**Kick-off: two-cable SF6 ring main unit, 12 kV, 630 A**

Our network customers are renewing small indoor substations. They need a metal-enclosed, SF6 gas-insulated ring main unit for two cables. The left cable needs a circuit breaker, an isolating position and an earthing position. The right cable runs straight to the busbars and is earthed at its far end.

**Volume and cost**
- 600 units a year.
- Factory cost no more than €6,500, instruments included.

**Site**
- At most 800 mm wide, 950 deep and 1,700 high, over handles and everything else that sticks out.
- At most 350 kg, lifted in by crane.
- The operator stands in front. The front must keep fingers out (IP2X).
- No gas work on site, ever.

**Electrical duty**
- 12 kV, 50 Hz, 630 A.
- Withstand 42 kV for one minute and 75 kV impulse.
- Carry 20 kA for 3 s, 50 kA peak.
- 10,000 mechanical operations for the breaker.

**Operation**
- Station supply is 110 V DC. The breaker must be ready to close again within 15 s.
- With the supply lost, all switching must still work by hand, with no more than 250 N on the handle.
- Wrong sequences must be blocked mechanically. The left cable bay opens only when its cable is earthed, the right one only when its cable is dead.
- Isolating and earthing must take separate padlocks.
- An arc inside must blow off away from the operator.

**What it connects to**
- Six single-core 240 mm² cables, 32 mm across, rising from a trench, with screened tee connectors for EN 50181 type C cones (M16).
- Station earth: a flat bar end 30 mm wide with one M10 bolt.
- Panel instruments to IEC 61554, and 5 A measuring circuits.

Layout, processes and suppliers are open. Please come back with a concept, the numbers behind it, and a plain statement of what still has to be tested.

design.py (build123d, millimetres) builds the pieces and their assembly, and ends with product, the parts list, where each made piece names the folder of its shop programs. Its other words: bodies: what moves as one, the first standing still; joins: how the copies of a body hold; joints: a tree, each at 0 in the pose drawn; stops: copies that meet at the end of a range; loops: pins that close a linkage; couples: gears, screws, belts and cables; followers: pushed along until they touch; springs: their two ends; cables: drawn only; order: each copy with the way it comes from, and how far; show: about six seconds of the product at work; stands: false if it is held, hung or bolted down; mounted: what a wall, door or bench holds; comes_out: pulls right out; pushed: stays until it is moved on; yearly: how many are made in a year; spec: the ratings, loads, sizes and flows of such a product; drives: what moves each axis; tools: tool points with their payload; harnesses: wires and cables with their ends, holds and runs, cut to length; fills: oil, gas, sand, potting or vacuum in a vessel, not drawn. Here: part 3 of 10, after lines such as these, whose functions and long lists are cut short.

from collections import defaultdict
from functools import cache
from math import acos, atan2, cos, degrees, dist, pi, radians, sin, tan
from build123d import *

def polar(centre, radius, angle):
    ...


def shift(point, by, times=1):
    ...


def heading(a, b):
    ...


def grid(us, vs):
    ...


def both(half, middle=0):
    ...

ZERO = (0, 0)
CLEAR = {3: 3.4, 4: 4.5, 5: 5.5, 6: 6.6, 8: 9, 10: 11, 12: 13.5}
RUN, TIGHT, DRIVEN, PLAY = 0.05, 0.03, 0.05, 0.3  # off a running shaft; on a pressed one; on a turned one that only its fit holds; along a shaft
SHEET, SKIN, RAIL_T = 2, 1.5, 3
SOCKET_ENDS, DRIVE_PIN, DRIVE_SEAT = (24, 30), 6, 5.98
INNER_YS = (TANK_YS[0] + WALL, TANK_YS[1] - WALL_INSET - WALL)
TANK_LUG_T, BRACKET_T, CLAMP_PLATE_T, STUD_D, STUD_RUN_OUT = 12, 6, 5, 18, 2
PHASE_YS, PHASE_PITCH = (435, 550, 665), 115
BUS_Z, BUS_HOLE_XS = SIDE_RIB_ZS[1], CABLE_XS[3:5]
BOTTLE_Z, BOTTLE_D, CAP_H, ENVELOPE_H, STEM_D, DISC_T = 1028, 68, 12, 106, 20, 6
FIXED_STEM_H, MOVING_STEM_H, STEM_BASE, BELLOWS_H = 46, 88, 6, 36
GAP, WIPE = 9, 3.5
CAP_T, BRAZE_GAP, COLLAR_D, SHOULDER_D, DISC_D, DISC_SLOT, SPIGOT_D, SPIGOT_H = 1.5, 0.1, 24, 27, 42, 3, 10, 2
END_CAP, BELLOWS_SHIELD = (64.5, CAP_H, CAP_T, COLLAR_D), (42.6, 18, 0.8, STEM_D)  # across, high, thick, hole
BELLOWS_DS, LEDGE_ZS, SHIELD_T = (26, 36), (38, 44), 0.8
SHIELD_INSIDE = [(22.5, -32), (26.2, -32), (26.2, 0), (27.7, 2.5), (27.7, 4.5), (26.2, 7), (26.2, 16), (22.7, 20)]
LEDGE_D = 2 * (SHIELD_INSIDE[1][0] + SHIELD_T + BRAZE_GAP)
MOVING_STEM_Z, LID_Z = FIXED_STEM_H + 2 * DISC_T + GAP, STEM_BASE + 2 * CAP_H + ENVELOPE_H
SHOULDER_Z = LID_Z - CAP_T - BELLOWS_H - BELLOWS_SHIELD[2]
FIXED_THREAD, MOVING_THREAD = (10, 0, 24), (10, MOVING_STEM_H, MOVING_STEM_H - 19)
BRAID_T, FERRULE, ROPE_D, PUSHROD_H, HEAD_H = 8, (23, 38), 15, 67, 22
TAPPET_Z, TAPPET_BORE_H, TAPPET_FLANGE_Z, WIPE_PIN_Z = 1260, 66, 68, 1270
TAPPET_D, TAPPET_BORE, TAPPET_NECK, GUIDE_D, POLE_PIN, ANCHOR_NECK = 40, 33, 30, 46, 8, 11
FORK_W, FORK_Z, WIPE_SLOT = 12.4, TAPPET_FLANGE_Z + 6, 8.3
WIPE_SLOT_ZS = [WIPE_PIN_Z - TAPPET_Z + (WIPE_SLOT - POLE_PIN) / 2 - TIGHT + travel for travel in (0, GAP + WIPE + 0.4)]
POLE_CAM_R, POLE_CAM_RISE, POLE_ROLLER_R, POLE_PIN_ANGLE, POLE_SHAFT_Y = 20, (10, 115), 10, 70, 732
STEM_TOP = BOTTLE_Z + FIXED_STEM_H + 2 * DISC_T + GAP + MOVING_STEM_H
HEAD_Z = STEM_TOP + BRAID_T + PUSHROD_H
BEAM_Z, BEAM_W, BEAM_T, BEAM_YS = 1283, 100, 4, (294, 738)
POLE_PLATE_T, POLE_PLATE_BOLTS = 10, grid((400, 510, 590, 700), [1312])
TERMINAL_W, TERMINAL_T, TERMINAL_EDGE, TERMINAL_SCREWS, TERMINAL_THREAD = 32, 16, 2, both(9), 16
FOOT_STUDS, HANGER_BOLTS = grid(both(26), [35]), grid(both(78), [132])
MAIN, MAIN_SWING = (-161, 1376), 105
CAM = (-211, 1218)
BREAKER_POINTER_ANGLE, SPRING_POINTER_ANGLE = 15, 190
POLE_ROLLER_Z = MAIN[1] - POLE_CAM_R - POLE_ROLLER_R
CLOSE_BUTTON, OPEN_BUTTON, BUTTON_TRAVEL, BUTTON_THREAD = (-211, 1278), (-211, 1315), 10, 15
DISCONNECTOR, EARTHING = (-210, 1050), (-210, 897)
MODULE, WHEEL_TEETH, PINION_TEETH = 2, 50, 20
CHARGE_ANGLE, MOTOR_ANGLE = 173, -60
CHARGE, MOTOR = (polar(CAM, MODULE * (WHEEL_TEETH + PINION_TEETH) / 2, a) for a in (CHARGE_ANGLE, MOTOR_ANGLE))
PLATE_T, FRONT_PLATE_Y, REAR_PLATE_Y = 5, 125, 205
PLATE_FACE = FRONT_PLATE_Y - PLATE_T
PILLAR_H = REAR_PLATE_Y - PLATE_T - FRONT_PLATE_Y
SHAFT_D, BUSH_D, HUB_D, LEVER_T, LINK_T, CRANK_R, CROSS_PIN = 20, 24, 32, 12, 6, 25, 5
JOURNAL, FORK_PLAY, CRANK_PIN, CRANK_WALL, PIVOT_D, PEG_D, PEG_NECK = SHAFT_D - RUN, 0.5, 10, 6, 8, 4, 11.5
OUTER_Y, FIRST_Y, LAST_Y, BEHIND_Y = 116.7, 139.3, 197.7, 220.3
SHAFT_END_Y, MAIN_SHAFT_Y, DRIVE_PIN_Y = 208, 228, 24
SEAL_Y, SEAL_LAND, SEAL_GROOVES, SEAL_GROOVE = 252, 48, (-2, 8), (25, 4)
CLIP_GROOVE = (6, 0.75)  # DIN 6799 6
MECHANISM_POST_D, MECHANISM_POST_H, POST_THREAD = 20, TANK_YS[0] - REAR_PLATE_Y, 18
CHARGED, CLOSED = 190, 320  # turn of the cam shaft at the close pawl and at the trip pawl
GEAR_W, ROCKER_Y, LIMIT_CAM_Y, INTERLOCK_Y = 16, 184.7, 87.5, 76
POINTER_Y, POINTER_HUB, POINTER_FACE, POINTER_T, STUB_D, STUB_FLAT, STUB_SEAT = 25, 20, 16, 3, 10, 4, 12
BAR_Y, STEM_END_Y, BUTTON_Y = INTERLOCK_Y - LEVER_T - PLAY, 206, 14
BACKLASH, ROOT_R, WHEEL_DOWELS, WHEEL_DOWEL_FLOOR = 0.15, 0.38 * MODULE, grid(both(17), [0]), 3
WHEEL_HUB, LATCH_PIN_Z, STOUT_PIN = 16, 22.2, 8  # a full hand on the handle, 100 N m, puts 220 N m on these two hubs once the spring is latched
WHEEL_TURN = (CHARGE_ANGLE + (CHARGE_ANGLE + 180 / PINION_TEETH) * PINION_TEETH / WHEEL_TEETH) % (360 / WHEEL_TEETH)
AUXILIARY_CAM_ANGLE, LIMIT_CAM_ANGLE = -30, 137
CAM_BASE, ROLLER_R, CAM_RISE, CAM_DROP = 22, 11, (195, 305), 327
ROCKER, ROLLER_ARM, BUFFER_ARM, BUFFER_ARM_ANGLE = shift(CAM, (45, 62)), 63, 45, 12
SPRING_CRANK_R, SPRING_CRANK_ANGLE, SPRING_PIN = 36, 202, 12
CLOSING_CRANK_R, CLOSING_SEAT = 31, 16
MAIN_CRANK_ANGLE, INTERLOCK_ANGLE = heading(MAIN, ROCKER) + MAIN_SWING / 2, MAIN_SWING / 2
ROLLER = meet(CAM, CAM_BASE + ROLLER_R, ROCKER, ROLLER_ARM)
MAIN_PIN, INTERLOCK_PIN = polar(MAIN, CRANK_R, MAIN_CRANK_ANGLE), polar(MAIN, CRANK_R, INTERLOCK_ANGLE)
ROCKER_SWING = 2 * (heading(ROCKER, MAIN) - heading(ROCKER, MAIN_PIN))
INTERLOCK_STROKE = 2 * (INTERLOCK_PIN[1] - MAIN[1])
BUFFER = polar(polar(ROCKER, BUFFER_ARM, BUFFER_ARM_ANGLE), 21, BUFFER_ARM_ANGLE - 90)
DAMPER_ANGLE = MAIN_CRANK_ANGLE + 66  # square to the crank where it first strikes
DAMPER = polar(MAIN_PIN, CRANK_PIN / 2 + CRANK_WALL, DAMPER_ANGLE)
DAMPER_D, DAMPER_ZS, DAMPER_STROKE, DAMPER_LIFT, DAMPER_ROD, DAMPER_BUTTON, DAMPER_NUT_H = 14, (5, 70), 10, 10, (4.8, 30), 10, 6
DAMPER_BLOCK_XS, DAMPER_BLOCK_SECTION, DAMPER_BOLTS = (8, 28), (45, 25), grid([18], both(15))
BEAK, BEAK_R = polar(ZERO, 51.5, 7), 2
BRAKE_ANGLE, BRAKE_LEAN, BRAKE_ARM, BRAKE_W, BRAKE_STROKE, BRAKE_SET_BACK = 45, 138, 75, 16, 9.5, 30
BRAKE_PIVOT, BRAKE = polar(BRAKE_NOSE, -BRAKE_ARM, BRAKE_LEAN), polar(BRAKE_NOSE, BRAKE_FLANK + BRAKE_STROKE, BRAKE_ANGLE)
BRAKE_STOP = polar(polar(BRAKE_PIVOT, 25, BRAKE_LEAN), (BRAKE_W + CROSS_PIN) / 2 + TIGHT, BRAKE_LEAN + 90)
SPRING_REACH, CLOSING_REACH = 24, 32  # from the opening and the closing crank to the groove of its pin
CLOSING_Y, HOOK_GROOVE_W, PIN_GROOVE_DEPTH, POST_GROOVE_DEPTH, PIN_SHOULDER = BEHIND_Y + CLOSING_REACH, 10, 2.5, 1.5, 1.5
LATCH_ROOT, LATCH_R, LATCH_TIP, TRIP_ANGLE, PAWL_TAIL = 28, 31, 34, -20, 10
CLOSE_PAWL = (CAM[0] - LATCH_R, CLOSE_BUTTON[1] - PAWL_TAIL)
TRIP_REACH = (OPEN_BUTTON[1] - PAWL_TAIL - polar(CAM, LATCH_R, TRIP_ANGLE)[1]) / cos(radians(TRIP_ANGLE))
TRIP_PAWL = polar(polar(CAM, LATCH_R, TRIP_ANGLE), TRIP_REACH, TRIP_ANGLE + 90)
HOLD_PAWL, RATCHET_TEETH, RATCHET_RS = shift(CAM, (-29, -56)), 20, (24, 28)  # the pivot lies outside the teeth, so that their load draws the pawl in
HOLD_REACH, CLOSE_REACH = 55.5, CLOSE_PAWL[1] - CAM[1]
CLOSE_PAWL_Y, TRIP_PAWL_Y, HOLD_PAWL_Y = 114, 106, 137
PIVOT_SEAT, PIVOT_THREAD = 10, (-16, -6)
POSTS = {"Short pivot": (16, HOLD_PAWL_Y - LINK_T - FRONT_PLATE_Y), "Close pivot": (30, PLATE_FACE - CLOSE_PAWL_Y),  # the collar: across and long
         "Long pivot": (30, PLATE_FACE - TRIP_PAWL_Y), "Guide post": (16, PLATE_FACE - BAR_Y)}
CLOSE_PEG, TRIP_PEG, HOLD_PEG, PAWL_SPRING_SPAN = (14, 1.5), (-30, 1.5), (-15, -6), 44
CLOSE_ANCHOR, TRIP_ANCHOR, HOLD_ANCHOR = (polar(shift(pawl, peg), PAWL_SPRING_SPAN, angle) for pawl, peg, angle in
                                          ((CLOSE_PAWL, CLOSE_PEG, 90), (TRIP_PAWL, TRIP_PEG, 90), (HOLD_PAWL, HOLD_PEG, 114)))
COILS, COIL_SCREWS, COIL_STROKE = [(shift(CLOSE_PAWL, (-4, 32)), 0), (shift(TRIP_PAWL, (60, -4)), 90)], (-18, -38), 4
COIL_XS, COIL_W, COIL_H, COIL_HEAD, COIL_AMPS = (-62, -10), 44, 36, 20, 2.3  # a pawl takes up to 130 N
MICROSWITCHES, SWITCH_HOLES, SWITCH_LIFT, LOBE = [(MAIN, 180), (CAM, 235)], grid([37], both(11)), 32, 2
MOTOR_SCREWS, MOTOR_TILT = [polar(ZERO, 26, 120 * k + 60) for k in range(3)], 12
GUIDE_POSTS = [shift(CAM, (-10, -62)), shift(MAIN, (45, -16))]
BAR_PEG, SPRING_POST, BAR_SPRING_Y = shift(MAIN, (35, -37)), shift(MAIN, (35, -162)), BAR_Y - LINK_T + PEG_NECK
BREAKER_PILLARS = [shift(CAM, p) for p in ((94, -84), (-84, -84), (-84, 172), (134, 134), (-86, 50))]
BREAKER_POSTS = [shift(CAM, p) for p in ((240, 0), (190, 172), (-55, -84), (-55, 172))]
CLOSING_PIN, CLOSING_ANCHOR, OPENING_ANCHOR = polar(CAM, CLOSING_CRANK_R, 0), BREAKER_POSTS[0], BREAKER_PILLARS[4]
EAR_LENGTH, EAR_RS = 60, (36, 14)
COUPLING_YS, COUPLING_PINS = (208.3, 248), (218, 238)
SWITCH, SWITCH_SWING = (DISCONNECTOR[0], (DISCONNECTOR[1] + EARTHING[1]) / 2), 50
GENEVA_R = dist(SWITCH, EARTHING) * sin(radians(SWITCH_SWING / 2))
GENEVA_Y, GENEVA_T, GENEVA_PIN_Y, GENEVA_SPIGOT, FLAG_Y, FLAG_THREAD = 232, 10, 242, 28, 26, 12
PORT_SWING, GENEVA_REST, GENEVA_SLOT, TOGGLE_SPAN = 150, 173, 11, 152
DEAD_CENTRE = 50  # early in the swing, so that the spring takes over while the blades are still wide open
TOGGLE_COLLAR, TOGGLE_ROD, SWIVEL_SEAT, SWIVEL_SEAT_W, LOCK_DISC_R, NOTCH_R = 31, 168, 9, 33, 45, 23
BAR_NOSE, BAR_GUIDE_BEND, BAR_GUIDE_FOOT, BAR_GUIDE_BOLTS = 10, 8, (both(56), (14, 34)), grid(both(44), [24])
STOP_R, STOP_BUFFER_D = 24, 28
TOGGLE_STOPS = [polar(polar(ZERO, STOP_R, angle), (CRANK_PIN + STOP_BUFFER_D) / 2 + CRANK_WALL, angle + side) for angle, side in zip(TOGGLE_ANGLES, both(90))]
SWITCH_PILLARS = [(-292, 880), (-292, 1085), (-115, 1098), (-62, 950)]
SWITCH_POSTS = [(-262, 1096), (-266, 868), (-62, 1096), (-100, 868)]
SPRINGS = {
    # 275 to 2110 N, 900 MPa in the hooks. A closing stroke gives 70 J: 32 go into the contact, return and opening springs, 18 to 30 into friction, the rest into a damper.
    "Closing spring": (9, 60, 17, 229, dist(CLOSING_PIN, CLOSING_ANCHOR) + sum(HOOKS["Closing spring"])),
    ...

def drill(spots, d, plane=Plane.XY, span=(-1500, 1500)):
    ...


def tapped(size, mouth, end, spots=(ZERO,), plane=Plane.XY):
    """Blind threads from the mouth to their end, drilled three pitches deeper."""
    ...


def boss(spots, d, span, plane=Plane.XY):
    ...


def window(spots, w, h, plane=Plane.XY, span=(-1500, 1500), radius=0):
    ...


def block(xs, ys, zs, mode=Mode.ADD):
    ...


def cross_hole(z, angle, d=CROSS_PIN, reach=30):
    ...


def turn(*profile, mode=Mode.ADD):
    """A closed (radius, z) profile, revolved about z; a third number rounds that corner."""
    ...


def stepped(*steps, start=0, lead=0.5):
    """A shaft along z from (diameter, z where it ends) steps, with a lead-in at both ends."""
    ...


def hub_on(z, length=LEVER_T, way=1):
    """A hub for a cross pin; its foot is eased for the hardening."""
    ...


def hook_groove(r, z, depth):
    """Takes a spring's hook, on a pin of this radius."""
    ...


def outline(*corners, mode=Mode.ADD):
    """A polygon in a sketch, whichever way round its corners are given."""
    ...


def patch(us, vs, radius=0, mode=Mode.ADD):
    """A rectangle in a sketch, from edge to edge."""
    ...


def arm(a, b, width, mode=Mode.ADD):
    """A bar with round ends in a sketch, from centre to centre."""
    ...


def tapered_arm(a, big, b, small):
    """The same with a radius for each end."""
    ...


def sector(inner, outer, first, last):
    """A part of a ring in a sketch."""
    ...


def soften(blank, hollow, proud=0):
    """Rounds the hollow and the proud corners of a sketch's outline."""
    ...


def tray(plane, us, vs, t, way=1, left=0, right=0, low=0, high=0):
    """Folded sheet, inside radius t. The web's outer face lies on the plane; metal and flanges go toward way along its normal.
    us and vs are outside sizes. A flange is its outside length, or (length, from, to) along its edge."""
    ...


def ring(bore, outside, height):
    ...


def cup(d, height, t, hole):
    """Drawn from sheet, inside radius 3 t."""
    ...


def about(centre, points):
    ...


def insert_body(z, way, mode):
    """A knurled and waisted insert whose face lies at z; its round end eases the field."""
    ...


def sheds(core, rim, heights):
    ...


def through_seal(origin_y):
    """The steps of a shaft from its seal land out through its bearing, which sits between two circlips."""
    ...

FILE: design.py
# ---------------------------------------------------------------- Vacuum breaker

@cache
def make_fixed_stem():
    with BuildPart() as part:
        stepped((31, STEM_BASE), (COLLAR_D - BRAZE_GAP, FIXED_STEM_H), (SPIGOT_D - BRAZE_GAP, FIXED_STEM_H + SPIGOT_H))
        tapped(*FIXED_THREAD)
    return part.part


@cache
def make_moving_stem():
    with BuildPart() as part:
        stepped((SPIGOT_D - BRAZE_GAP, 0), (SHOULDER_D, SHOULDER_Z - MOVING_STEM_Z), (STEM_D - BRAZE_GAP, MOVING_STEM_H), start=-SPIGOT_H)
        tapped(*MOVING_THREAD)
    return part.part


DISC_SLOTS = [(polar(ZERO, 14, angle), polar(polar(ZERO, 14, angle), 15, angle + 70)) for angle in range(0, 360, 90)]


@cache
def make_contact_disc():
    """Its slots drive the arc round the rim."""
    with BuildPart() as part:
        boss([ZERO], DISC_D, (0, DISC_T))
        fillet(part.edges().filter_by(GeomType.CIRCLE), 1.5)
        drill([ZERO], SPIGOT_D, span=(0, SPIGOT_H + 0.2))
        with BuildSketch():
            for slot in DISC_SLOTS:
                arm(*slot, DISC_SLOT)
        extrude(amount=DISC_T, mode=Mode.SUBTRACT)
    return part.part


@cache
def make_end_cap():
    return cup(*END_CAP)


@cache
def make_bellows_shield():
    """Keeps the arc's droplets off the bellows, which is brazed into it."""
    return cup(*BELLOWS_SHIELD)


@cache
def make_getter():
    return ring(36, 48, 0.5)


@cache
def make_envelope(stock=0):
    """stock: what is left for grinding on both ends and in the ledge."""
    bore, ledge, (low, high), top = 29, LEDGE_D / 2 - stock, LEDGE_ZS, ENVELOPE_H + stock
    with BuildPart() as part:
        turn((bore, -stock), (BOTTLE_D / 2, -stock), (BOTTLE_D / 2, top), (bore, top), (bore, high, 0.5), (ledge, high), (ledge, low), (bore, low - 2, 2))
    return part.part


def shield_line():
    with BuildLine(mode=Mode.PRIVATE) as inside:
        FilletPolyline(*SHIELD_INSIDE, radius=2.5)
    return inside.wire()


@cache
def make_vapour_shield():
    """Spun, with both rims turned in. Origin: under the bead that sits on the envelope's ledge."""
    inside = shield_line()
    with BuildPart() as part:
        with BuildSketch(Plane.XZ):
            with BuildLine():
                add(inside)
                offset(amount=SHIELD_T, side=Side.RIGHT)
            make_face()
        revolve(axis=Axis.Z)
    return part.part


@cache
def make_bellows():
    return ring(*BELLOWS_DS, BELLOWS_H)  # thin and corrugated; drawn as the room that it takes


@cache
def make_stem_guide():
    """Its flange is bonded to the end cap after the bake-out."""
    with BuildPart() as part:
        stepped((COLLAR_D - 0.1, 0), (44, 4), start=-18)
        drill([ZERO], STEM_D)
    return part.part


@cache
def make_braid_lug():
    """The pressed end of two copper ropes. Origin: under its bolt."""
    with BuildPart() as part:
        block((-15, FERRULE[0]), both(15), (0, BRAID_T))
        with BuildSketch(Plane.YZ.offset(FERRULE[0])):
            patch(both(ROPE_D + 2), (0, ROPE_D + 3), 4)
        extrude(amount=FERRULE[1] - FERRULE[0])
        drill([ZERO], CLEAR[10])
    return part.part


def head_anchor(z, mode):
    profile = (0, 0), (6, 0), (6, ANCHOR_NECK - 4), (9, ANCHOR_NECK), (9, 18, 4), (0, 18)
    turn(*[(r, z - depth, *corner) for r, depth, *corner in profile], mode=mode)


@cache
def make_pushrod():
    with BuildPart() as part:
        turn((0, 0), (15, 0), *sheds(15, 27, (14, 30, 46)), (15, PUSHROD_H), (0, PUSHROD_H))
        insert_body(0, 1, Mode.SUBTRACT)
        head_anchor(PUSHROD_H, Mode.SUBTRACT)
    return part.part


@cache
def make_pushrod_head():
    with BuildPart() as part:
        stepped((TAPPET_BORE - 2 * RUN, HEAD_H))
        head_anchor(0, Mode.ADD)
        cross_hole(WIPE_PIN_Z - HEAD_Z, 0, POLE_PIN)
    return part.part


@cache
def make_tappet():
    """Holds the contact spring; its slots give the wipe, and its fork straddles the cam."""
    roller = POLE_ROLLER_Z - TAPPET_Z
    with BuildPart() as part:
        stepped((TAPPET_D - RUN, TAPPET_FLANGE_Z), (56, TAPPET_FLANGE_Z + 5), (TAPPET_NECK, roller + 15))
        drill([ZERO], TAPPET_BORE, span=(0, TAPPET_BORE_H))
        chamfer(part.faces().sort_by(Axis.Z)[0].inner_wires()[0].edges(), 0.5)
        block(both(20), both(FORK_W / 2), (FORK_Z, roller + 20), Mode.SUBTRACT)
        cross_hole(roller, 90, POLE_PIN)
        with BuildSketch(Plane.YZ):
            arm(*grid([0], WIPE_SLOT_ZS), WIPE_SLOT)
        extrude(amount=25, both=True, mode=Mode.SUBTRACT)
    return part.part


@cache
def make_tappet_guide():
    with BuildPart() as part:
        stepped((GUIDE_D + 2 * TIGHT, 0), (58, 3), start=-11)
        drill([ZERO], TAPPET_D)
        chamfer(part.faces().sort_by(Axis.Z)[-1].inner_wires()[0].edges(), 0.5)
    return part.part


@cache
def make_pole_roller():
    with BuildPart() as part:
        stepped((2 * POLE_ROLLER_R, LEVER_T))
        drill([ZERO], POLE_PIN)
    return part.part


ROLLER_CLIP_Z = TAPPET_NECK + 0.2


@cache
def make_roller_pin():
    """Origin: under its head."""
    with BuildPart() as part:
        stepped((12, 0), (POLE_PIN - RUN, ROLLER_CLIP_Z), (CLIP_GROOVE[0], ROLLER_CLIP_Z + CLIP_GROOVE[1]), (POLE_PIN - RUN, ROLLER_CLIP_Z + 3), start=-2.5)
    return part.part


def cam_flank(centres, roller):
    """The face that a roller touches whose centre passes through these points, which run anticlockwise from one dwell to the next."""
    inward = [heading(centres[0], ZERO), *(heading(a, b) + 90 for a, b in zip(centres, centres[2:])), heading(centres[-1], ZERO)]
    return [polar(c, roller, angle) for c, angle in zip(centres, inward)]


def harmonic(k, steps):
    return (1 - cos(pi * k / steps)) / 2


@cache
def make_pole_cam():
    """The flank still rises where the breaker is closed, so that the contact springs start the shaft against its friction at a trip."""
    first, last = POLE_CAM_RISE
    rise = (GAP + WIPE) / harmonic(MAIN_SWING - first, last - first)
    flank = cam_flank([polar(ZERO, POLE_CAM_R + POLE_ROLLER_R + rise * harmonic(angle - first, last - first), 270 + angle) for angle in range(first, last + 1, 5)], POLE_ROLLER_R)
    with BuildPart() as part:
        with BuildSketch():
            with BuildLine():
                Spline(*flank)
                Line(flank[-1], polar(ZERO, POLE_CAM_R, 77))
                ThreePointArc(polar(ZERO, POLE_CAM_R, 77), (-POLE_CAM_R, 0), flank[0])
            make_face()
        extrude(amount=LEVER_T)
        drill([ZERO], SHAFT_D)
        cross_hole(LEVER_T / 2, POLE_PIN_ANGLE)
    return part.part


def make_pole_shaft():
    """Origin: its rear end."""
    with BuildPart() as part:
        stepped((JOURNAL, POLE_SHAFT_Y - SEAL_Y - SEAL_LAND), *through_seal(POLE_SHAFT_Y), (JOURNAL, POLE_SHAFT_Y - MAIN_SHAFT_Y - 0.5), lead=1.5)
        for y in PHASE_YS:
            cross_hole(POLE_SHAFT_Y - y, POLE_PIN_ANGLE)
        cross_hole(POLE_SHAFT_Y - COUPLING_PINS[1], 90)
    return part.part


def make_pole_beam():
    """Origin: under the web, on the cabinet's front face line."""
    with BuildPart() as part:
        tray(Plane.XY, both(BEAM_W / 2), BEAM_YS, BEAM_T, 1, left=48, right=48)
        drill(grid([0], PHASE_YS), GUIDE_D)
        drill(about((0, BEAM_Z), POLE_PLATE_BOLTS), CLEAR[8], Plane.YZ)
    return part.part


@cache
def make_beam_web():
    """Origin: on the pole shaft."""
    half, foot = BEAM_W / 2 - BEAM_T, BEAM_Z + BEAM_T - MAIN[1]
    with BuildPart() as part:
        with BuildSketch():
            side = [(half - 6, foot), (half, foot + 6), (half, foot + 44), polar(ZERO, 22, 30)]
            outline(*side, *[(-u, v) for u, v in side[::-1]])
            Circle(22)
        extrude(amount=BRACKET_T / 2, both=True)
        drill([ZERO], BUSH_D)
    return part.part


def make_beam_foot():
    with BuildPart() as part:
        with BuildSketch():
            patch(both(BEAM_W / 2 + 6), (-6, 56), 3)
        extrude(amount=BEAM_YS[0] - INNER_YS[0])
        drill(FOOT_STUDS, CLEAR[10])
    return part.part


def make_beam_hanger():
    with BuildPart() as part:
        with BuildSketch() as blank:
            side = [(BEAM_W / 2 + 6, -6), (BEAM_W / 2 + 6, 56), (92, 115), (92, 146), (58, 146), (40, 130)]
            outline(*side, *[(-u, v) for u, v in side[::-1]])
            fillet(blank.vertices(), 5)
        extrude(amount=BRACKET_T)
        drill(HANGER_BOLTS, CLEAR[8])
        drill([(0, MAIN[1] - BEAM_Z)], 40)
    return part.part


@cache
def make_pole_plate():
    """Drawn in (y, z) about the middle pole's foot."""
    poles = [y - PHASE_YS[1] for y in PHASE_YS]
    with BuildPart() as part:
        with BuildSketch():
            patch(both(162), (-24, 300), 8)
        extrude(amount=POLE_PLATE_T)
        window(grid(poles, [STEM_TOP - BOTTLE_Z]), 44, 50, radius=8)
        window(grid(both(PHASE_PITCH / 2), [125]), 20, 200, radius=9)
        drill(grid(poles, [BUS_Z - BOTTLE_Z]), CLEAR[10])
        drill([(y + dy, -TERMINAL_T / 2) for y in poles for dy in TERMINAL_SCREWS], CLEAR[6])
        drill(about((PHASE_YS[1], BOTTLE_Z), POLE_PLATE_BOLTS), CLEAR[8])
    return part.part


@cache
def make_terminal_bar():
    with BuildPart() as part:
        Box(BEAM_W, TERMINAL_W, TERMINAL_T)
        fillet(part.edges().filter_by(Axis.X), TERMINAL_EDGE)
        drill([ZERO], CLEAR[10])
        for s in (-1, 1):
            tapped(6, s * BEAM_W / 2, s * (BEAM_W / 2 - TERMINAL_THREAD), grid(TERMINAL_SCREWS, [0]), Plane.YZ)
    return part.part


# ---------------------------------------------------------------- Parts of both mechanisms. Drawn as seen from the front, rear face on z = 0

def mechanism_plate(xs, zs, origin, holes, ears=()):
    """ears: the posts that stand beyond its right edge."""
    with BuildPart() as part:
        with BuildSketch() as blank:
            patch([x - origin[0] for x in xs], [z - origin[1] for z in zs], 8)
            for tip in about(origin, ears):
                tapered_arm(shift(tip, (-EAR_LENGTH, 0)), EAR_RS[0], tip, EAR_RS[1])
                soften(blank, 8)
        extrude(amount=PLATE_T)
        for spots, d in holes:
            drill(about(origin, spots), d)
    return part.part


@cache
def make_pillar():
    with BuildPart() as part:
        stepped((16, PILLAR_H))
        tapped(8, 0, POST_THREAD)
        tapped(8, PILLAR_H, PILLAR_H - POST_THREAD)
    return part.part


@cache
def make_bush():
    """Origin: under the flange."""
    with BuildPart() as part:
        stepped((BUSH_D + 0.04, 0), (30, 2), start=-8, lead=0.3)  # 24 r7
        drill([ZERO], SHAFT_D)
    return part.part


def crank(radius, pin=CRANK_PIN, beak=False):
    with BuildPart() as part:
        with BuildSketch() as blank:
            Circle(HUB_D / 2)
            arm(ZERO, (radius, 0), pin + 2 * CRANK_WALL)
            if beak:
                tapered_arm((radius, 0), pin / 2 + CRANK_WALL, BEAK, BEAK_R)
            soften(blank, 5)
        extrude(amount=LEVER_T)
        drill([ZERO], SHAFT_D)
        drill([(radius, 0)], pin)
        cross_hole(LEVER_T / 2, 90)
    return part.part


@cache
def make_crank():
    return crank(CRANK_R)


@cache
def make_link_pin():
    neck = LEVER_T + LINK_T + 2 * PLAY
    with BuildPart() as part:
        stepped((CRANK_PIN + TIGHT, LEVER_T), (12 - RUN, neck), (17, neck + 3))
    return part.part


@cache
def make_crank_pin():
    """Pressed through its crank up to the head. Origin: under the head."""
    with BuildPart() as part:
        stepped((13, 0), (CRANK_PIN + TIGHT, LEVER_T), (CRANK_PIN, 2 * LEVER_T), start=-1.5)
    return part.part


def hook_pin(seat, reach):
    """Pressed into its crank up to the shoulder; the spring's hook lies in its groove."""
    with BuildPart() as part:
        stepped((seat + DRIVEN, LEVER_T), (seat + 2 * PIN_SHOULDER, LEVER_T + reach + HOOK_GROOVE_W / 2 + 2))
        hook_groove(seat / 2 + PIN_SHOULDER, LEVER_T + reach, PIN_GROOVE_DEPTH)
    return part.part


def make_spring_pin():
    return hook_pin(SPRING_PIN, SPRING_REACH)


def make_closing_pin():
    return hook_pin(CLOSING_SEAT, CLOSING_REACH)


def shaft(rear_y, steps, pins, flat_from=0, flat_angle=0):
    """Steps are (diameter, y where it ends), pins (y, angle) or (y, angle, diameter). Origin: its rear end."""
    with BuildPart() as part:
        stepped(*[(d, rear_y - y) for d, y in steps])
        for y, *hole in pins:
            cross_hole(rear_y - y, *hole)
        if flat_from:
            window([(STUB_FLAT + 2, 0)], 4, 12, Plane.XY.rotated((0, 0, flat_angle)), (rear_y - flat_from, rear_y))
    return part.part


def coil_spring(name):
    # Wound from round wire; drawn as the room that it takes
    wire, outside, _, _, fitted = SPRINGS[name]
    with BuildPart() as part:
        with BuildSketch():
            Circle(outside / 2)
            Circle(outside / 2 - wire, mode=Mode.SUBTRACT)
        extrude(amount=fitted)
    return part.part


def hooked_spring(name):
    # Wound from round wire; drawn as the room that coils and hooks take, up to the middle of each hook's wire
    wire, outside, _, _, fitted = SPRINGS[name]
    mean = outside - wire
    with BuildPart() as part:
        with BuildSketch(Plane.XY.offset(mean)):
            Circle(outside / 2)
            Circle(outside / 2 - wire, mode=Mode.SUBTRACT)
        extrude(amount=fitted - 2 * mean)
        with BuildSketch(Plane.XZ):
            for z, root in ((mean / 2, mean), (fitted - mean / 2, fitted - mean)):
                with Locations((0, z)):
                    Circle(outside / 2)
                    Circle(outside / 2 - wire, mode=Mode.SUBTRACT)
                patch(both(mean / 2), both(wire / 4, root))
            patch(both(outside), (0, fitted), mode=Mode.INTERSECT)
        extrude(amount=wire / 4, both=True)
    return part.part


def low_hooked_spring(name):
    """Its hooks stand 0.7 of the bore high, which leaves more of the length to the working coils."""
    # Wound from round wire; drawn as the room that coils and hooks take, up to the middle of each hook's wire
    wire, outside, coils, free, fitted = SPRINGS[name]
    hook, r = (free - (coils + 1) * wire) / 2, outside / 2 - PLAY
    with BuildPart() as part:
        with BuildSketch(Plane.XY.offset(hook)):
            Circle(outside / 2)
            Circle(outside / 2 - wire, mode=Mode.SUBTRACT)
        extrude(amount=fitted - 2 * hook)
        with BuildSketch(Plane.XZ):
            with Locations((0, r - wire / 2), (0, fitted - r + wire / 2)):
                Circle(r)
                Circle(r - wire, mode=Mode.SUBTRACT)
            patch(both(outside), (hook + wire / 2, fitted - hook - wire / 2), mode=Mode.SUBTRACT)
            patch(both(outside), (0, fitted), mode=Mode.INTERSECT)
        extrude(amount=wire / 4, both=True)
    return part.part


def make_closing_spring():
    return low_hooked_spring("Closing spring")


def make_opening_spring():
    return low_hooked_spring("Opening spring")


@cache
def make_pawl_spring():
    return hooked_spring("Pawl spring")


def make_interlock_spring():
    return hooked_spring("Interlock spring")


def make_blocking_spring():
    return coil_spring("Blocking spring")


@cache
def make_toggle_spring():
    return coil_spring("Toggle spring")


@cache
def make_button_spring():
    return coil_spring("Button spring")


@cache
def make_contact_spring():
    return coil_spring("Contact spring")


@cache
def make_return_spring():
    return coil_spring("Return spring")



def turned_about(centre, angle, points):
    return [polar(polar(centre, u, angle), v, angle + 90) for u, v in points]


def make_breaker_front_plate():
    auxiliary, limit = (turned_about(centre, angle, SWITCH_HOLES) for centre, angle in MICROSWITCHES)
    return mechanism_plate((-309, -61), (1118, 1406), CAM, [
        ([CAM, MAIN, ROCKER, CHARGE], BUSH_D),
        ([MOTOR, *BREAKER_POSTS[2:]], 22),
        (BREAKER_PILLARS, CLEAR[8]),
        ([CLOSE_BUTTON, OPEN_BUTTON, SPRING_POST], PIVOT_D),
        ([CLOSE_PAWL, TRIP_PAWL, HOLD_PAWL, *GUIDE_POSTS], PIVOT_SEAT),
        ([CLOSE_ANCHOR, TRIP_ANCHOR, HOLD_ANCHOR], PEG_D),
        (turned_about(MOTOR, MOTOR_TILT, MOTOR_SCREWS), CLEAR[6]),
        ([polar(tip, back, angle) for tip, angle in COILS for back in COIL_SCREWS], CLEAR[4]),
        (auxiliary + limit, 3)])


def make_breaker_rear_plate():
    return mechanism_plate((-309, -6), (1118, 1406), CAM, [
        ([CAM, MAIN, ROCKER, CHARGE], BUSH_D),
        (BREAKER_PILLARS + BREAKER_POSTS + turned_about(DAMPER, DAMPER_ANGLE, DAMPER_BOLTS), CLEAR[8]),
        (turned_about(polar(BRAKE, BRAKE_SET_BACK, BRAKE_ANGLE), BRAKE_ANGLE, DAMPER_BOLTS), CLEAR[8]),
        ([CLOSE_BUTTON, OPEN_BUTTON], 6),
        ([BRAKE_STOP], CROSS_PIN),
        ([BUFFER, BRAKE_PIVOT], PIVOT_SEAT)], ears=[CLOSING_ANCHOR])


HALF = LEVER_T / 2

CAM_SHAFT_PINS = [(BEHIND_Y - HALF, 90), (LAST_Y - LEVER_T - HALF, 270), (FIRST_Y + GEAR_W + WHEEL_HUB / 2, 270, STOUT_PIN),
                  (OUTER_Y - LATCH_PIN_Z, 90, STOUT_PIN), (LIMIT_CAM_Y - HALF, LIMIT_CAM_ANGLE + 90)]
MAIN_SHAFT_PINS = [(COUPLING_PINS[0], 90), (LAST_Y - HALF, MAIN_CRANK_ANGLE + 90), (OUTER_Y - HALF, AUXILIARY_CAM_ANGLE + 90),
                   (INTERLOCK_Y - HALF, INTERLOCK_ANGLE + 90), (FIRST_Y - HALF, SPRING_CRANK_ANGLE + 90)]
CHARGING_PINS = [(FIRST_Y - HALF, 180), (DRIVE_PIN_Y, 90, DRIVE_SEAT)]
ROCKER_PINS = [(ROCKER_Y - HALF, 140)]
SHAFT_STEPS = {
    "Cam shaft": [(JOURNAL, 72), (STUB_D - RUN, POINTER_Y - STUB_SEAT)],
    "Main shaft": [(JOURNAL, 64), (STUB_D - RUN, POINTER_Y - STUB_SEAT)],
    "Charging shaft": [(JOURNAL, LAST_Y), (24, FIRST_Y + GEAR_W), (JOURNAL, DRIVE_PIN_Y + 4), (17, 9)],  # its shoulder lets the handle on only as far as the notch
    "Rocker shaft": [(JOURNAL, LAST_Y), (24 - RUN, FIRST_Y - LEVER_T), (JOURNAL, 117)],
    "Disconnector shaft": [(JOURNAL, 13)],
    "Earthing shaft": [(JOURNAL, 54), (17, 12)],
}


def make_cam_shaft():
    return shaft(BEHIND_Y, SHAFT_STEPS["Cam shaft"], CAM_SHAFT_PINS, POINTER_Y, SPRING_POINTER_ANGLE)


def make_main_shaft():
    return shaft(MAIN_SHAFT_Y, SHAFT_STEPS["Main shaft"], MAIN_SHAFT_PINS, POINTER_Y, BREAKER_POINTER_ANGLE)


def make_charging_shaft():
    return shaft(SHAFT_END_Y, SHAFT_STEPS["Charging shaft"], CHARGING_PINS)


def make_rocker_shaft():
    return shaft(SHAFT_END_Y, SHAFT_STEPS["Rocker shaft"], ROCKER_PINS)


def gear_teeth(teeth, turned=0):
    """Involute teeth of 20 degrees in a sketch, the first at the angle turned."""
    pitch = MODULE * teeth / 2
    base, root, tip = pitch * cos(radians(20)), pitch - 1.25 * MODULE, pitch + MODULE
    involute = lambda r: degrees(tan(acos(base / r)) - acos(base / r))
    half = lambda r: 90 / teeth - degrees(BACKLASH / 2 / pitch) + involute(pitch) - involute(max(r, base))
    start = max(base, root)
    with BuildLine() as rim:
        for k in range(teeth):
            middle = turned + 360 * k / teeth
            on = lambda r, side: polar(ZERO, r, middle + side * half(r))
            for side in (-1, 1):
                ThreePointArc(on(start, side), on(pitch, side), on(tip, side))
                if root < base:
                    Line(on(root, side), on(base, side))
            ThreePointArc(on(tip, -1), on(tip, 0), on(tip, 1))
            Line(on(root, 1), polar(ZERO, root, middle + 360 / teeth - half(root)))
    make_face(rim.edges())


def pinion_turn(angle):
    """How a pinion stands that meshes with the wheel in this direction."""
    return angle + 180 + 180 / PINION_TEETH + (angle - WHEEL_TURN) * WHEEL_TEETH / PINION_TEETH


def make_gear_wheel():
    with BuildPart() as part:
        with BuildSketch() as blank:
            gear_teeth(WHEEL_TEETH, WHEEL_TURN)
            soften(blank, ROOT_R)
        extrude(amount=GEAR_W)
        hub_on(0, WHEEL_HUB, -1)
        drill([ZERO], SHAFT_D)
        drill(WHEEL_DOWELS, 6, span=(WHEEL_DOWEL_FLOOR, GEAR_W))
        cross_hole(-WHEEL_HUB / 2, 90, STOUT_PIN)
    return part.part


@cache
def make_pinion():
    with BuildPart() as part:
        with BuildSketch() as blank:
            gear_teeth(PINION_TEETH)
            soften(blank, ROOT_R)
        extrude(amount=GEAR_W)
        hub_on(GEAR_W)
        drill([ZERO], SHAFT_D)
        cross_hole(GEAR_W + HALF, 0)
    return part.part


def make_ratchet():
    pitch, (root, tip) = 360 / RATCHET_TEETH, RATCHET_RS
    with BuildPart() as part:
        with BuildSketch() as blank:
            outline(*[polar(ZERO, r, k * pitch + land) for k in range(RATCHET_TEETH) for r, land in ((tip, -1.5), (tip, 0), (root, 0))])
            soften(blank, 0.5)
        extrude(amount=LEVER_T)
        drill([ZERO], SHAFT_D)
        drill(WHEEL_DOWELS, 6)
    return part.part


def make_closing_cam():
    rest, steps = heading(ROCKER, ROLLER), 22
    rollers = [polar(ROCKER, ROLLER_ARM, rest + ROCKER_SWING * harmonic(k, steps)) for k in range(steps + 1)]
    flank = cam_flank([polar(ZERO, dist(CAM, p), heading(CAM, p) + CAM_RISE[0] + (CAM_RISE[1] - CAM_RISE[0]) * k / steps) for k, p in enumerate(rollers)], ROLLER_R)
    top = dist(ZERO, flank[-1])
    with BuildPart() as part:
        with BuildSketch():
            with BuildLine():
                Spline(*flank)
                ThreePointArc(flank[-1], polar(ZERO, top, CLOSED), polar(ZERO, top, CAM_DROP))
                Line(polar(ZERO, top, CAM_DROP), polar(ZERO, CAM_BASE + 5, CAM_DROP))
                RadiusArc(polar(ZERO, CAM_BASE + 5, CAM_DROP), polar(ZERO, CAM_BASE, CAM_DROP + 12), 5.5)
                ThreePointArc(polar(ZERO, CAM_BASE, CAM_DROP + 12), (0, CAM_BASE), flank[0])
            make_face()
        extrude(amount=LEVER_T)
        hub_on(LEVER_T)
        drill([ZERO], SHAFT_D)
        cross_hole(LEVER_T + HALF, 90)
    return part.part


def make_rocker():
    """The cam lifts its roller, and its finger swings the main crank against the opening spring."""
    roller, span = shift(ROLLER, ROCKER, -1), dist(ROCKER, MAIN)
    with BuildPart() as part:
        with BuildSketch() as blank:
            Circle(19)
            arm(ZERO, roller, 22)
            arm(ZERO, polar(ZERO, BUFFER_ARM + 3, BUFFER_ARM_ANGLE), 22)
            outline(*turned_about(ZERO, heading(ROCKER, MAIN_PIN), [(0, 12), (60, -5), (span, -5), (span, -13), (8, -25), ZERO]))
            Circle(span - SHAFT_D / 2 - 0.5, mode=Mode.INTERSECT)
            soften(blank, 6, 1)
        extrude(amount=LEVER_T)
        drill([ZERO], 24)
        drill([roller], 10)
        cross_hole(HALF, ROCKER_PINS[0][1])
    return part.part


def make_spring_crank():
    return crank(SPRING_CRANK_R, SPRING_PIN)


def make_closing_crank():
    """Once the contacts are home, its beak drives the brake lever into a damper: of the 8 to 20 J that are left, under 1 J reaches the trip pawl."""
    return crank(CLOSING_CRANK_R, CLOSING_SEAT, beak=True)


def make_brake_lever():
    with BuildPart() as part:
        with BuildSketch():
            arm(ZERO, (BRAKE_ARM, 0), BRAKE_W)
        extrude(amount=LINK_T)
        drill([ZERO], PIVOT_D)
    return part.part


def make_track_roller_stud():
    with BuildPart() as part:
        stepped((15, -12), (12, -1), (17, 0), (10, 23), start=-13, lead=0.3)
    return part.part


def make_track_roller():
    with BuildPart() as part:
        stepped((2 * ROLLER_R, -1.1), start=-13, lead=0.3)
        drill([ZERO], 12.05)
        drill([ZERO], 15.2, span=(-13, -11.9))
    return part.part


@cache
def make_buffer():
    return ring(9.6, 20, 14)


@cache
def make_damper_block():
    """Holds an oil damper: one ends the closing stroke, the other catches the main crank at an opening, some 20 J. Origin: on the plate, under the damper's axis."""
    width, height = DAMPER_BLOCK_SECTION
    with BuildPart() as part:
        block(DAMPER_BLOCK_XS, both(width / 2), (0, height))
        drill([(0, DAMPER_LIFT)], DAMPER_D, Plane.YZ)
        drill(DAMPER_BOLTS, 8)
    return part.part


@cache
def make_damper():
    """Origin: the face of its button, pushed home."""
    with BuildPart() as part:
        stepped((DAMPER_D, DAMPER_ZS[1]), start=DAMPER_ZS[0])
        drill([ZERO], DAMPER_ROD[0] + RUN, span=(0, DAMPER_ROD[1] + 1))
    return part.part


@cache
def make_damper_rod():
    with BuildPart() as part:
        stepped((DAMPER_BUTTON, DAMPER_ZS[0]), DAMPER_ROD)
    return part.part


@cache
def make_damper_nut():
    with BuildPart() as part:
        hexagon(DAMPER_D, DAMPER_NUT_H)
        drill([ZERO], DAMPER_D)
    return part.part


def make_coupling():
    with BuildPart() as part:
        stepped((HUB_D, COUPLING_YS[1] - COUPLING_YS[0]))
        drill([ZERO], SHAFT_D)
        for y in COUPLING_PINS:
            cross_hole(COUPLING_YS[1] - y, 90)
    return part.part


LATCH_STEP, LATCH_FACE = OUTER_Y - TRIP_PAWL_Y - 1, OUTER_Y - LIMIT_CAM_Y - LEVER_T
LATCH_RELIEF = (53, 2, 0.5)  # across its floor, wide, corner radius


def make_latch_wheel():
    """One tooth for the close pawl, and in front of it one for the trip pawl; a groove with round corners parts them."""
    floor, width, corner = LATCH_RELIEF
    with BuildPart() as part:
        for face, zs in ((180 + CHARGED, (0, LATCH_STEP)), (TRIP_ANGLE + CLOSED, (LATCH_STEP, LATCH_FACE))):
            with BuildSketch(Plane.XY.offset(zs[0])) as blank:
                Circle(LATCH_ROOT)
                outline(ZERO, polar(ZERO, LATCH_TIP, face), polar(ZERO, LATCH_TIP, face + 9), polar(ZERO, LATCH_ROOT - 1, face + 21))
                soften(blank, 2.5)
            extrude(amount=zs[1] - zs[0])
        with BuildSketch(Plane.XZ):
            patch((floor / 2, LATCH_TIP + width), both(width / 2, LATCH_STEP), corner)
        revolve(axis=Axis.Z, mode=Mode.SUBTRACT)
        hub_on(LATCH_FACE)
        drill([ZERO], SHAFT_D)
        cross_hole(LATCH_PIN_Z, 90, STOUT_PIN)
    return part.part


TAIL_TOP = PAWL_TAIL - (PIVOT_D - RUN) / 2  # where a pawl's tail lies on its button's stem
NOSE = LATCH_R - LATCH_ROOT - 0.5


def pawl_plate(blank, peg):
    extrude(blank.sketch, LINK_T)
    drill([ZERO], PIVOT_D)
    drill([peg], PEG_D)


def make_close_pawl(stock=0):
    """stock, on all pawls: what is left for grinding on the face that takes the tooth."""
    with BuildPart() as part:
        with BuildSketch() as blank:
            Circle(9)
            patch((NOSE - 10, NOSE), (-CLOSE_REACH - stock, 0))
            patch((0, 39), (-3.5, TAIL_TOP))
            patch(both(4), (0, 32))
            soften(blank, 2, 2)
        pawl_plate(blank, CLOSE_PEG)
    return part.part


def make_trip_pawl(stock=0):
    with BuildPart() as part:
        with BuildSketch() as blank:
            Circle(9)
            outline(*turned_about(ZERO, TRIP_ANGLE, [(-NOSE, stock - TRIP_REACH), (6, stock - TRIP_REACH), (6, -70), (-6, 0), (7, 0), (20, -70), (20, -TRIP_REACH - 8), (-NOSE, -TRIP_REACH - 8)]))
            patch((-72, 0), (-3.5, TAIL_TOP))
            patch((0, 58), both(4))
            soften(blank, 2, 2)
        pawl_plate(blank, TRIP_PEG)
    return part.part


def make_hold_pawl(stock=0):
    with BuildPart() as part:
        with BuildSketch() as blank:
            Circle(9)
            arm(ZERO, HOLD_PEG, 10)
            outline((5, HOLD_REACH + stock), (0, 48), (0, 42), (6, 0), (-6, 0), (-8, 46), (-1, HOLD_REACH + stock))
            soften(blank, 2, 0.6)
        pawl_plate(blank, HOLD_PEG)
    return part.part


def clip_groove(reach):
    return (reach + LINK_T + 0.2, reach + LINK_T + 0.2 + CLIP_GROOVE[1])


def lever_seat(reach):
    """The steps of a post's end, on which a 6 mm lever runs under an E-clip."""
    near, far = clip_groove(reach)
    return [(PIVOT_D - RUN, near), (CLIP_GROOVE[0], far), (PIVOT_D - RUN, near + 2.5)]


def pivot_post(collar, reach):
    """Pressed into the plate; a nut draws its collar down, which then takes the lever's thrust. Origin: on the plate."""
    with BuildPart() as part:
        stepped((8, 1 - PLATE_T), (PIVOT_SEAT + TIGHT, 0), (collar, reach), *lever_seat(reach), start=PIVOT_THREAD[0])
    return part.part


@cache
def make_short_pivot():
    return pivot_post(*POSTS["Short pivot"])


def make_close_pivot():
    return pivot_post(*POSTS["Close pivot"])


def make_long_pivot():
    return pivot_post(*POSTS["Long pivot"])


@cache
def make_guide_post():
    return pivot_post(*POSTS["Guide post"])


def make_spring_post():
    """Pressed into the plate; the interlock spring's hook lies in its neck. Origin: on the plate."""
    neck = PLATE_FACE - BAR_SPRING_Y
    with BuildPart() as part:
        stepped((PIVOT_D + TIGHT, 0), (12, neck - 5), (PEG_D, neck - 1), (PEG_D - 1, neck + 1), (PEG_D, neck + 4), start=-PLATE_T, lead=0.3)
    return part.part


@cache
def make_spring_peg(length):
    with BuildPart() as part:
        stepped((4, length - 5.5), (3, length - 3.5), (4, length), lead=0.3)
    return part.part


STEM_GROOVE, STEM_CAP = (STEM_END_Y - FRONT_PLATE_Y - CLIP_GROOVE[1], STEM_END_Y - FRONT_PLATE_Y), STEM_END_Y - BUTTON_Y
STEM_CONES = {"Close stem": STEM_END_Y - CLOSE_PAWL_Y + LINK_T, "Open stem": STEM_END_Y - TRIP_PAWL_Y + LINK_T}


def button_stem(cone):
    """Its cone presses the pawl's tail down by 5. Origin: its rear end."""
    d, stop = PIVOT_D - RUN, STEM_END_Y - REAR_PLATE_Y + PLATE_T + BUTTON_TRAVEL
    with BuildPart() as part:
        stepped((6 - RUN, stop), (d, STEM_GROOVE[0]), (CLIP_GROOVE[0], STEM_GROOVE[1]), (d, STEM_CAP), (4.6, STEM_CAP + 2), (6, STEM_CAP + BUTTON_THREAD))
        turn((0, cone), (d / 2, cone), (d / 2 + 5, cone + BUTTON_TRAVEL), (d / 2 + 5, cone + BUTTON_TRAVEL + 2), (0, cone + BUTTON_TRAVEL + 2))
    return part.part


def make_close_stem():
    return button_stem(STEM_CONES["Close stem"])


def make_open_stem():
    return button_stem(STEM_CONES["Open stem"])


@cache
def make_push_button():
    with BuildPart() as part:
        stepped((26, 26), lead=1.5)
        tapped(6, 0, BUTTON_THREAD + 2)
    return part.part


@cache
def make_pointer_disc():
    """Carries a pointer and closes the fascia's window behind it; its set screw bears on the shaft's flat."""
    with BuildPart() as part:
        stepped((POINTER_HUB, POINTER_FACE - 2), (46, POINTER_FACE), lead=0.3)
        drill([ZERO], STUB_D, span=(0, STUB_SEAT + 0.5))
        drill([(0, STUB_SEAT / 2)], 4, Plane.YZ, (0, POINTER_HUB))
    return part.part


def make_breaker_pointer():
    with BuildPart() as part:
        with BuildSketch():
            Rectangle(29, 6.5)
        extrude(amount=POINTER_T)
    return part.part


def make_spring_pointer():
    with BuildPart() as part:
        with BuildSketch():
            outline((13, 0), (3, 7), (3, 3), (-12, 3), (-12, -3), (3, -3), (3, -7))
        extrude(amount=POINTER_T)
    return part.part


@cache
def make_switch_cam():
    """Its lobe, about +x, works a microswitch."""
    r = HUB_D / 2
    with BuildPart() as part:
        with BuildSketch():
            with BuildLine():
                ThreePointArc(polar(ZERO, r + LOBE, -70), (r + LOBE, 0), polar(ZERO, r + LOBE, 70))
                ThreePointArc(polar(ZERO, r, 97), (-r, 0), polar(ZERO, r, -97))
                for s in (-1, 1):
                    Line(polar(ZERO, r + LOBE, s * 70), polar(ZERO, r, s * 97))
            make_face()
        extrude(amount=LEVER_T)
        drill([ZERO], SHAFT_D)
        cross_hole(HALF, 90)
    return part.part


@cache
def make_microswitch():
    """Origin: on the axis of its cam."""
    with BuildPart() as part:
        block((23, 40), both(14), (0, 10))
        drill(SWITCH_HOLES, 3.1)
        drill([(0, 6)], 4.1, Plane.YZ, (23, 28 + LOBE + 0.5))
        for y in (-6, 0, 6):
            block((40, 47), both(0.4, y), (2.6, 7.4))
    return part.part


@cache
def make_microswitch_plunger():
    with BuildPart() as part:
        boss([(0, 6)], 4, (HUB_D / 2 + 2.3, 28), Plane.YZ)
        boss([(HUB_D / 2 + 2.3, 0)], 4.6, (1, 11))
    return part.part


@cache
def make_release_coil():
    """Pushes toward +x. Origin: on the plate, under the plunger's tip."""
    with BuildPart() as part:
        block(COIL_XS, both(COIL_W / 2), (0, COIL_H))
        drill([(0, COIL_H / 2)], 6.1, Plane.YZ)
        drill(grid(COIL_SCREWS, [0]), 4, span=(0, 7))
    return part.part


@cache
def make_coil_plunger():
    tail, head = COIL_XS[0] - COIL_STROKE, COIL_XS[1]
    with BuildPart() as part:
        for d, span in ((COIL_HEAD, (head, 0)), (6, (tail, head)), (10, (tail - 3, tail))):
            boss([(0, COIL_H / 2)], d, span, Plane.YZ)
    return part.part


def make_motor():
    with BuildPart() as part:
        stepped((66, 52), lead=2)
        boss([(0, 28)], 44, (20, 128), Plane.YZ)
        drill([ZERO], SHAFT_D + 0.1, span=(0, 20))
        drill(MOTOR_SCREWS, 6, span=(0, 14))
    return part.part


def make_motor_shaft():
    return shaft(FIRST_Y + GEAR_W, [(SHAFT_D, PLATE_FACE - 20)], [(FIRST_Y - HALF, pinion_turn(MOTOR_ANGLE))])


def make_interlock_bar():
    """Its spring pulls it into the disconnector's lock disc as the breaker closes. Origin: on the crank pin that it hangs on."""
    low, high, nose = about(INTERLOCK_PIN, [*GUIDE_POSTS, shift(DISCONNECTOR, (0, NOTCH_R + INTERLOCK_STROKE))])
    up = (0, INTERLOCK_STROKE + 1)
    knee = (nose[0] + 24, low[1] + up[1])
    with BuildPart() as part:
        with BuildSketch():
            patch((-6, high[0]), ((12 - RUN) / 2, 16), 2)
            arm(shift(high, (-4, -6)), knee, 14)
            arm(knee, shift(low, up), 14)
            arm((nose[0], knee[1]), nose, BAR_NOSE)
            for guide in (low, high):
                arm(shift(guide, up), guide, 24)
                arm(shift(guide, up), shift(guide, (0, -1)), PIVOT_D + 0.2, Mode.SUBTRACT)
        extrude(amount=LINK_T)
        drill(about(INTERLOCK_PIN, [BAR_PEG]), PEG_D)
    return part.part



PORTS = [DISCONNECTOR, EARTHING]
SWIVELS = [shift(port, (TOGGLE_SPAN, 0)) for port in PORTS]


def toggle_stops(port, hand):
    return [shift(port, (x, hand * z)) for x, z in TOGGLE_STOPS]


def switch_plate(holes):
    return mechanism_plate((-307, -46), (852, 1113), SWITCH, [(PORTS, BUSH_D), (SWIVELS, 12), ([SWITCH], 12.5), (SWITCH_PILLARS, CLEAR[8]),
                                                              (toggle_stops(DISCONNECTOR, 1) + toggle_stops(EARTHING, -1), PIVOT_D), *holes])


def make_switch_front_plate():
    return switch_plate([(SWITCH_POSTS, 22), ([shift(DISCONNECTOR, p) for p in BAR_GUIDE_BOLTS], CLEAR[8])])


def make_switch_rear_plate():
    return switch_plate([(SWITCH_POSTS, CLEAR[8])])


@cache
def make_stop_bar():
    """Lies in both plates, and carries the buffer that ends a throw. Origin: on the rear plate."""
    with BuildPart() as part:
        stepped((PIVOT_D - RUN, 0), (10, PILLAR_H - PLAY), (PIVOT_D - RUN, PILLAR_H - PLAY + PLATE_T), start=-PLATE_T)
    return part.part


@cache
def make_stop_buffer():
    return ring(9.6, STOP_BUFFER_D, 14)


def make_bar_guide():
    """Takes the side load off the interlock bar's nose; it is set to the nose by the play of its bolts. Origin: on the plate, on the disconnector's axis."""
    reach, top = PLATE_FACE - BAR_Y + LINK_T / 2, LOCK_DISC_R + 2 + PLATE_T
    with BuildPart() as part:
        with BuildSketch(Plane.YZ) as section:
            patch((-PLATE_T, 0), (BAR_GUIDE_FOOT[1][0], top))
            patch((-reach - 14, 0), (top - PLATE_T, top))
            for inset in (0, PLATE_T):
                fillet(section.vertices().sort_by_distance((-inset, top - inset, 0))[0], BAR_GUIDE_BEND + PLATE_T - inset)
        extrude(amount=42, both=True)
        block(BAR_GUIDE_FOOT[0], (-PLATE_T, 0), BAR_GUIDE_FOOT[1])
        drill(BAR_GUIDE_BOLTS, CLEAR[8], Plane.XZ)
        window([(0, -reach)], BAR_NOSE + 0.6, LINK_T + 3)
    return part.part


def port_pins(hand):
    """hand: 1 for the disconnector, -1 for the earthing shaft, which mirrors it."""
    return [(BEHIND_Y - HALF, hand * (GENEVA_REST - 90)), (LAST_Y - HALF, hand * (270 - DEAD_CENTRE)), (INTERLOCK_Y - HALF, 180)]


DISCONNECTOR_PINS, EARTHING_PINS = [*port_pins(1), (DRIVE_PIN_Y, -50, DRIVE_SEAT)], [*port_pins(-1), (DRIVE_PIN_Y, 0, DRIVE_SEAT)]


def make_disconnector_shaft():
    with BuildPart() as part:
        add(shaft(BEHIND_Y, SHAFT_STEPS["Disconnector shaft"], DISCONNECTOR_PINS))
        drill([ZERO], 9, span=(BEHIND_Y - 20, BEHIND_Y))
    return part.part


def make_earthing_shaft():
    return shaft(BEHIND_Y, SHAFT_STEPS["Earthing shaft"], EARTHING_PINS)


@cache
def make_geneva_crank():
    return crank(GENEVA_R)


def make_geneva_wheel():
    """At rest both pins stand before their slots and hold the wider sector between them; turned either way, its rim bars the other pin."""
    first, span = 90 + SWITCH_SWING / 2, dist(SWITCH, EARTHING)
    with BuildPart() as part:
        with BuildSketch():
            sector(20, 92, first, 360 - first)
            with Locations((0, span), (0, -span)):
                Circle(GENEVA_R + GENEVA_SLOT / 2 + 0.1, mode=Mode.SUBTRACT)
            sector(20, 71, -first, first)
            Circle(30)
            for angle in (first, -first):
                arm(polar(ZERO, span - GENEVA_R - 1, angle), polar(ZERO, 71, angle), GENEVA_SLOT, Mode.SUBTRACT)
        extrude(amount=GENEVA_T)
        drill([ZERO], GENEVA_SPIGOT + 0.2)
    return part.part


def make_geneva_hub():
    """Takes the switch spindle from behind and the flag spindle from the front. Origin: at the shoulder that the wheel is welded to."""
    with BuildPart() as part:
        stepped((HUB_D, 0), (GENEVA_SPIGOT, GENEVA_T), start=-18)
        drill([ZERO], SHAFT_D)
        cross_hole(GENEVA_Y - GENEVA_PIN_Y, 0)
    return part.part


def make_flag_spindle():
    length = GENEVA_Y - FLAG_Y
    with BuildPart() as part:
        stepped((SHAFT_D + DRIVEN, GENEVA_T), (12, length))
        tapped(4, length, length - FLAG_THREAD)
    return part.part


def make_position_flag():
    """Shows in the upper window in service and in the lower one when earthed."""
    with BuildPart() as part:
        with BuildSketch():
            Circle(9)
            arm(ZERO, polar(ZERO, 94, 182), 16)
            sector(90, 105, 155, 188)
        extrude(amount=SKIN)
        drill([ZERO], CLEAR[4])
    return part.part


@cache
def make_toggle_rod():
    """Lies along z; the spring's end coil grips the spigot at its collar, which centres it. Origin: in its eye, whose pin lies along y."""
    wire, outside = SPRINGS["Toggle spring"][:2]
    with BuildPart() as part:
        stepped((outside - 2, TOGGLE_COLLAR), (outside - 2 * wire + 3 * TIGHT, TOGGLE_COLLAR + 5), (14 - RUN, TOGGLE_ROD), start=-11)
        for s in (-1, 1):
            block(both(outside / 2), (s * LINK_T / 2, s * outside / 2), (-12, TOGGLE_COLLAR - 3), Mode.SUBTRACT)
        with BuildSketch(Plane.XZ):
            patch(both(outside / 2), (-12, 0))
            Circle(11, mode=Mode.SUBTRACT)
            for s in (-1, 1):
                patch((s * 11, s * outside / 2), (0, TOGGLE_COLLAR - 3))
        extrude(amount=LINK_T, both=True, mode=Mode.SUBTRACT)
        cross_hole(0, 90, 12)
    return part.part
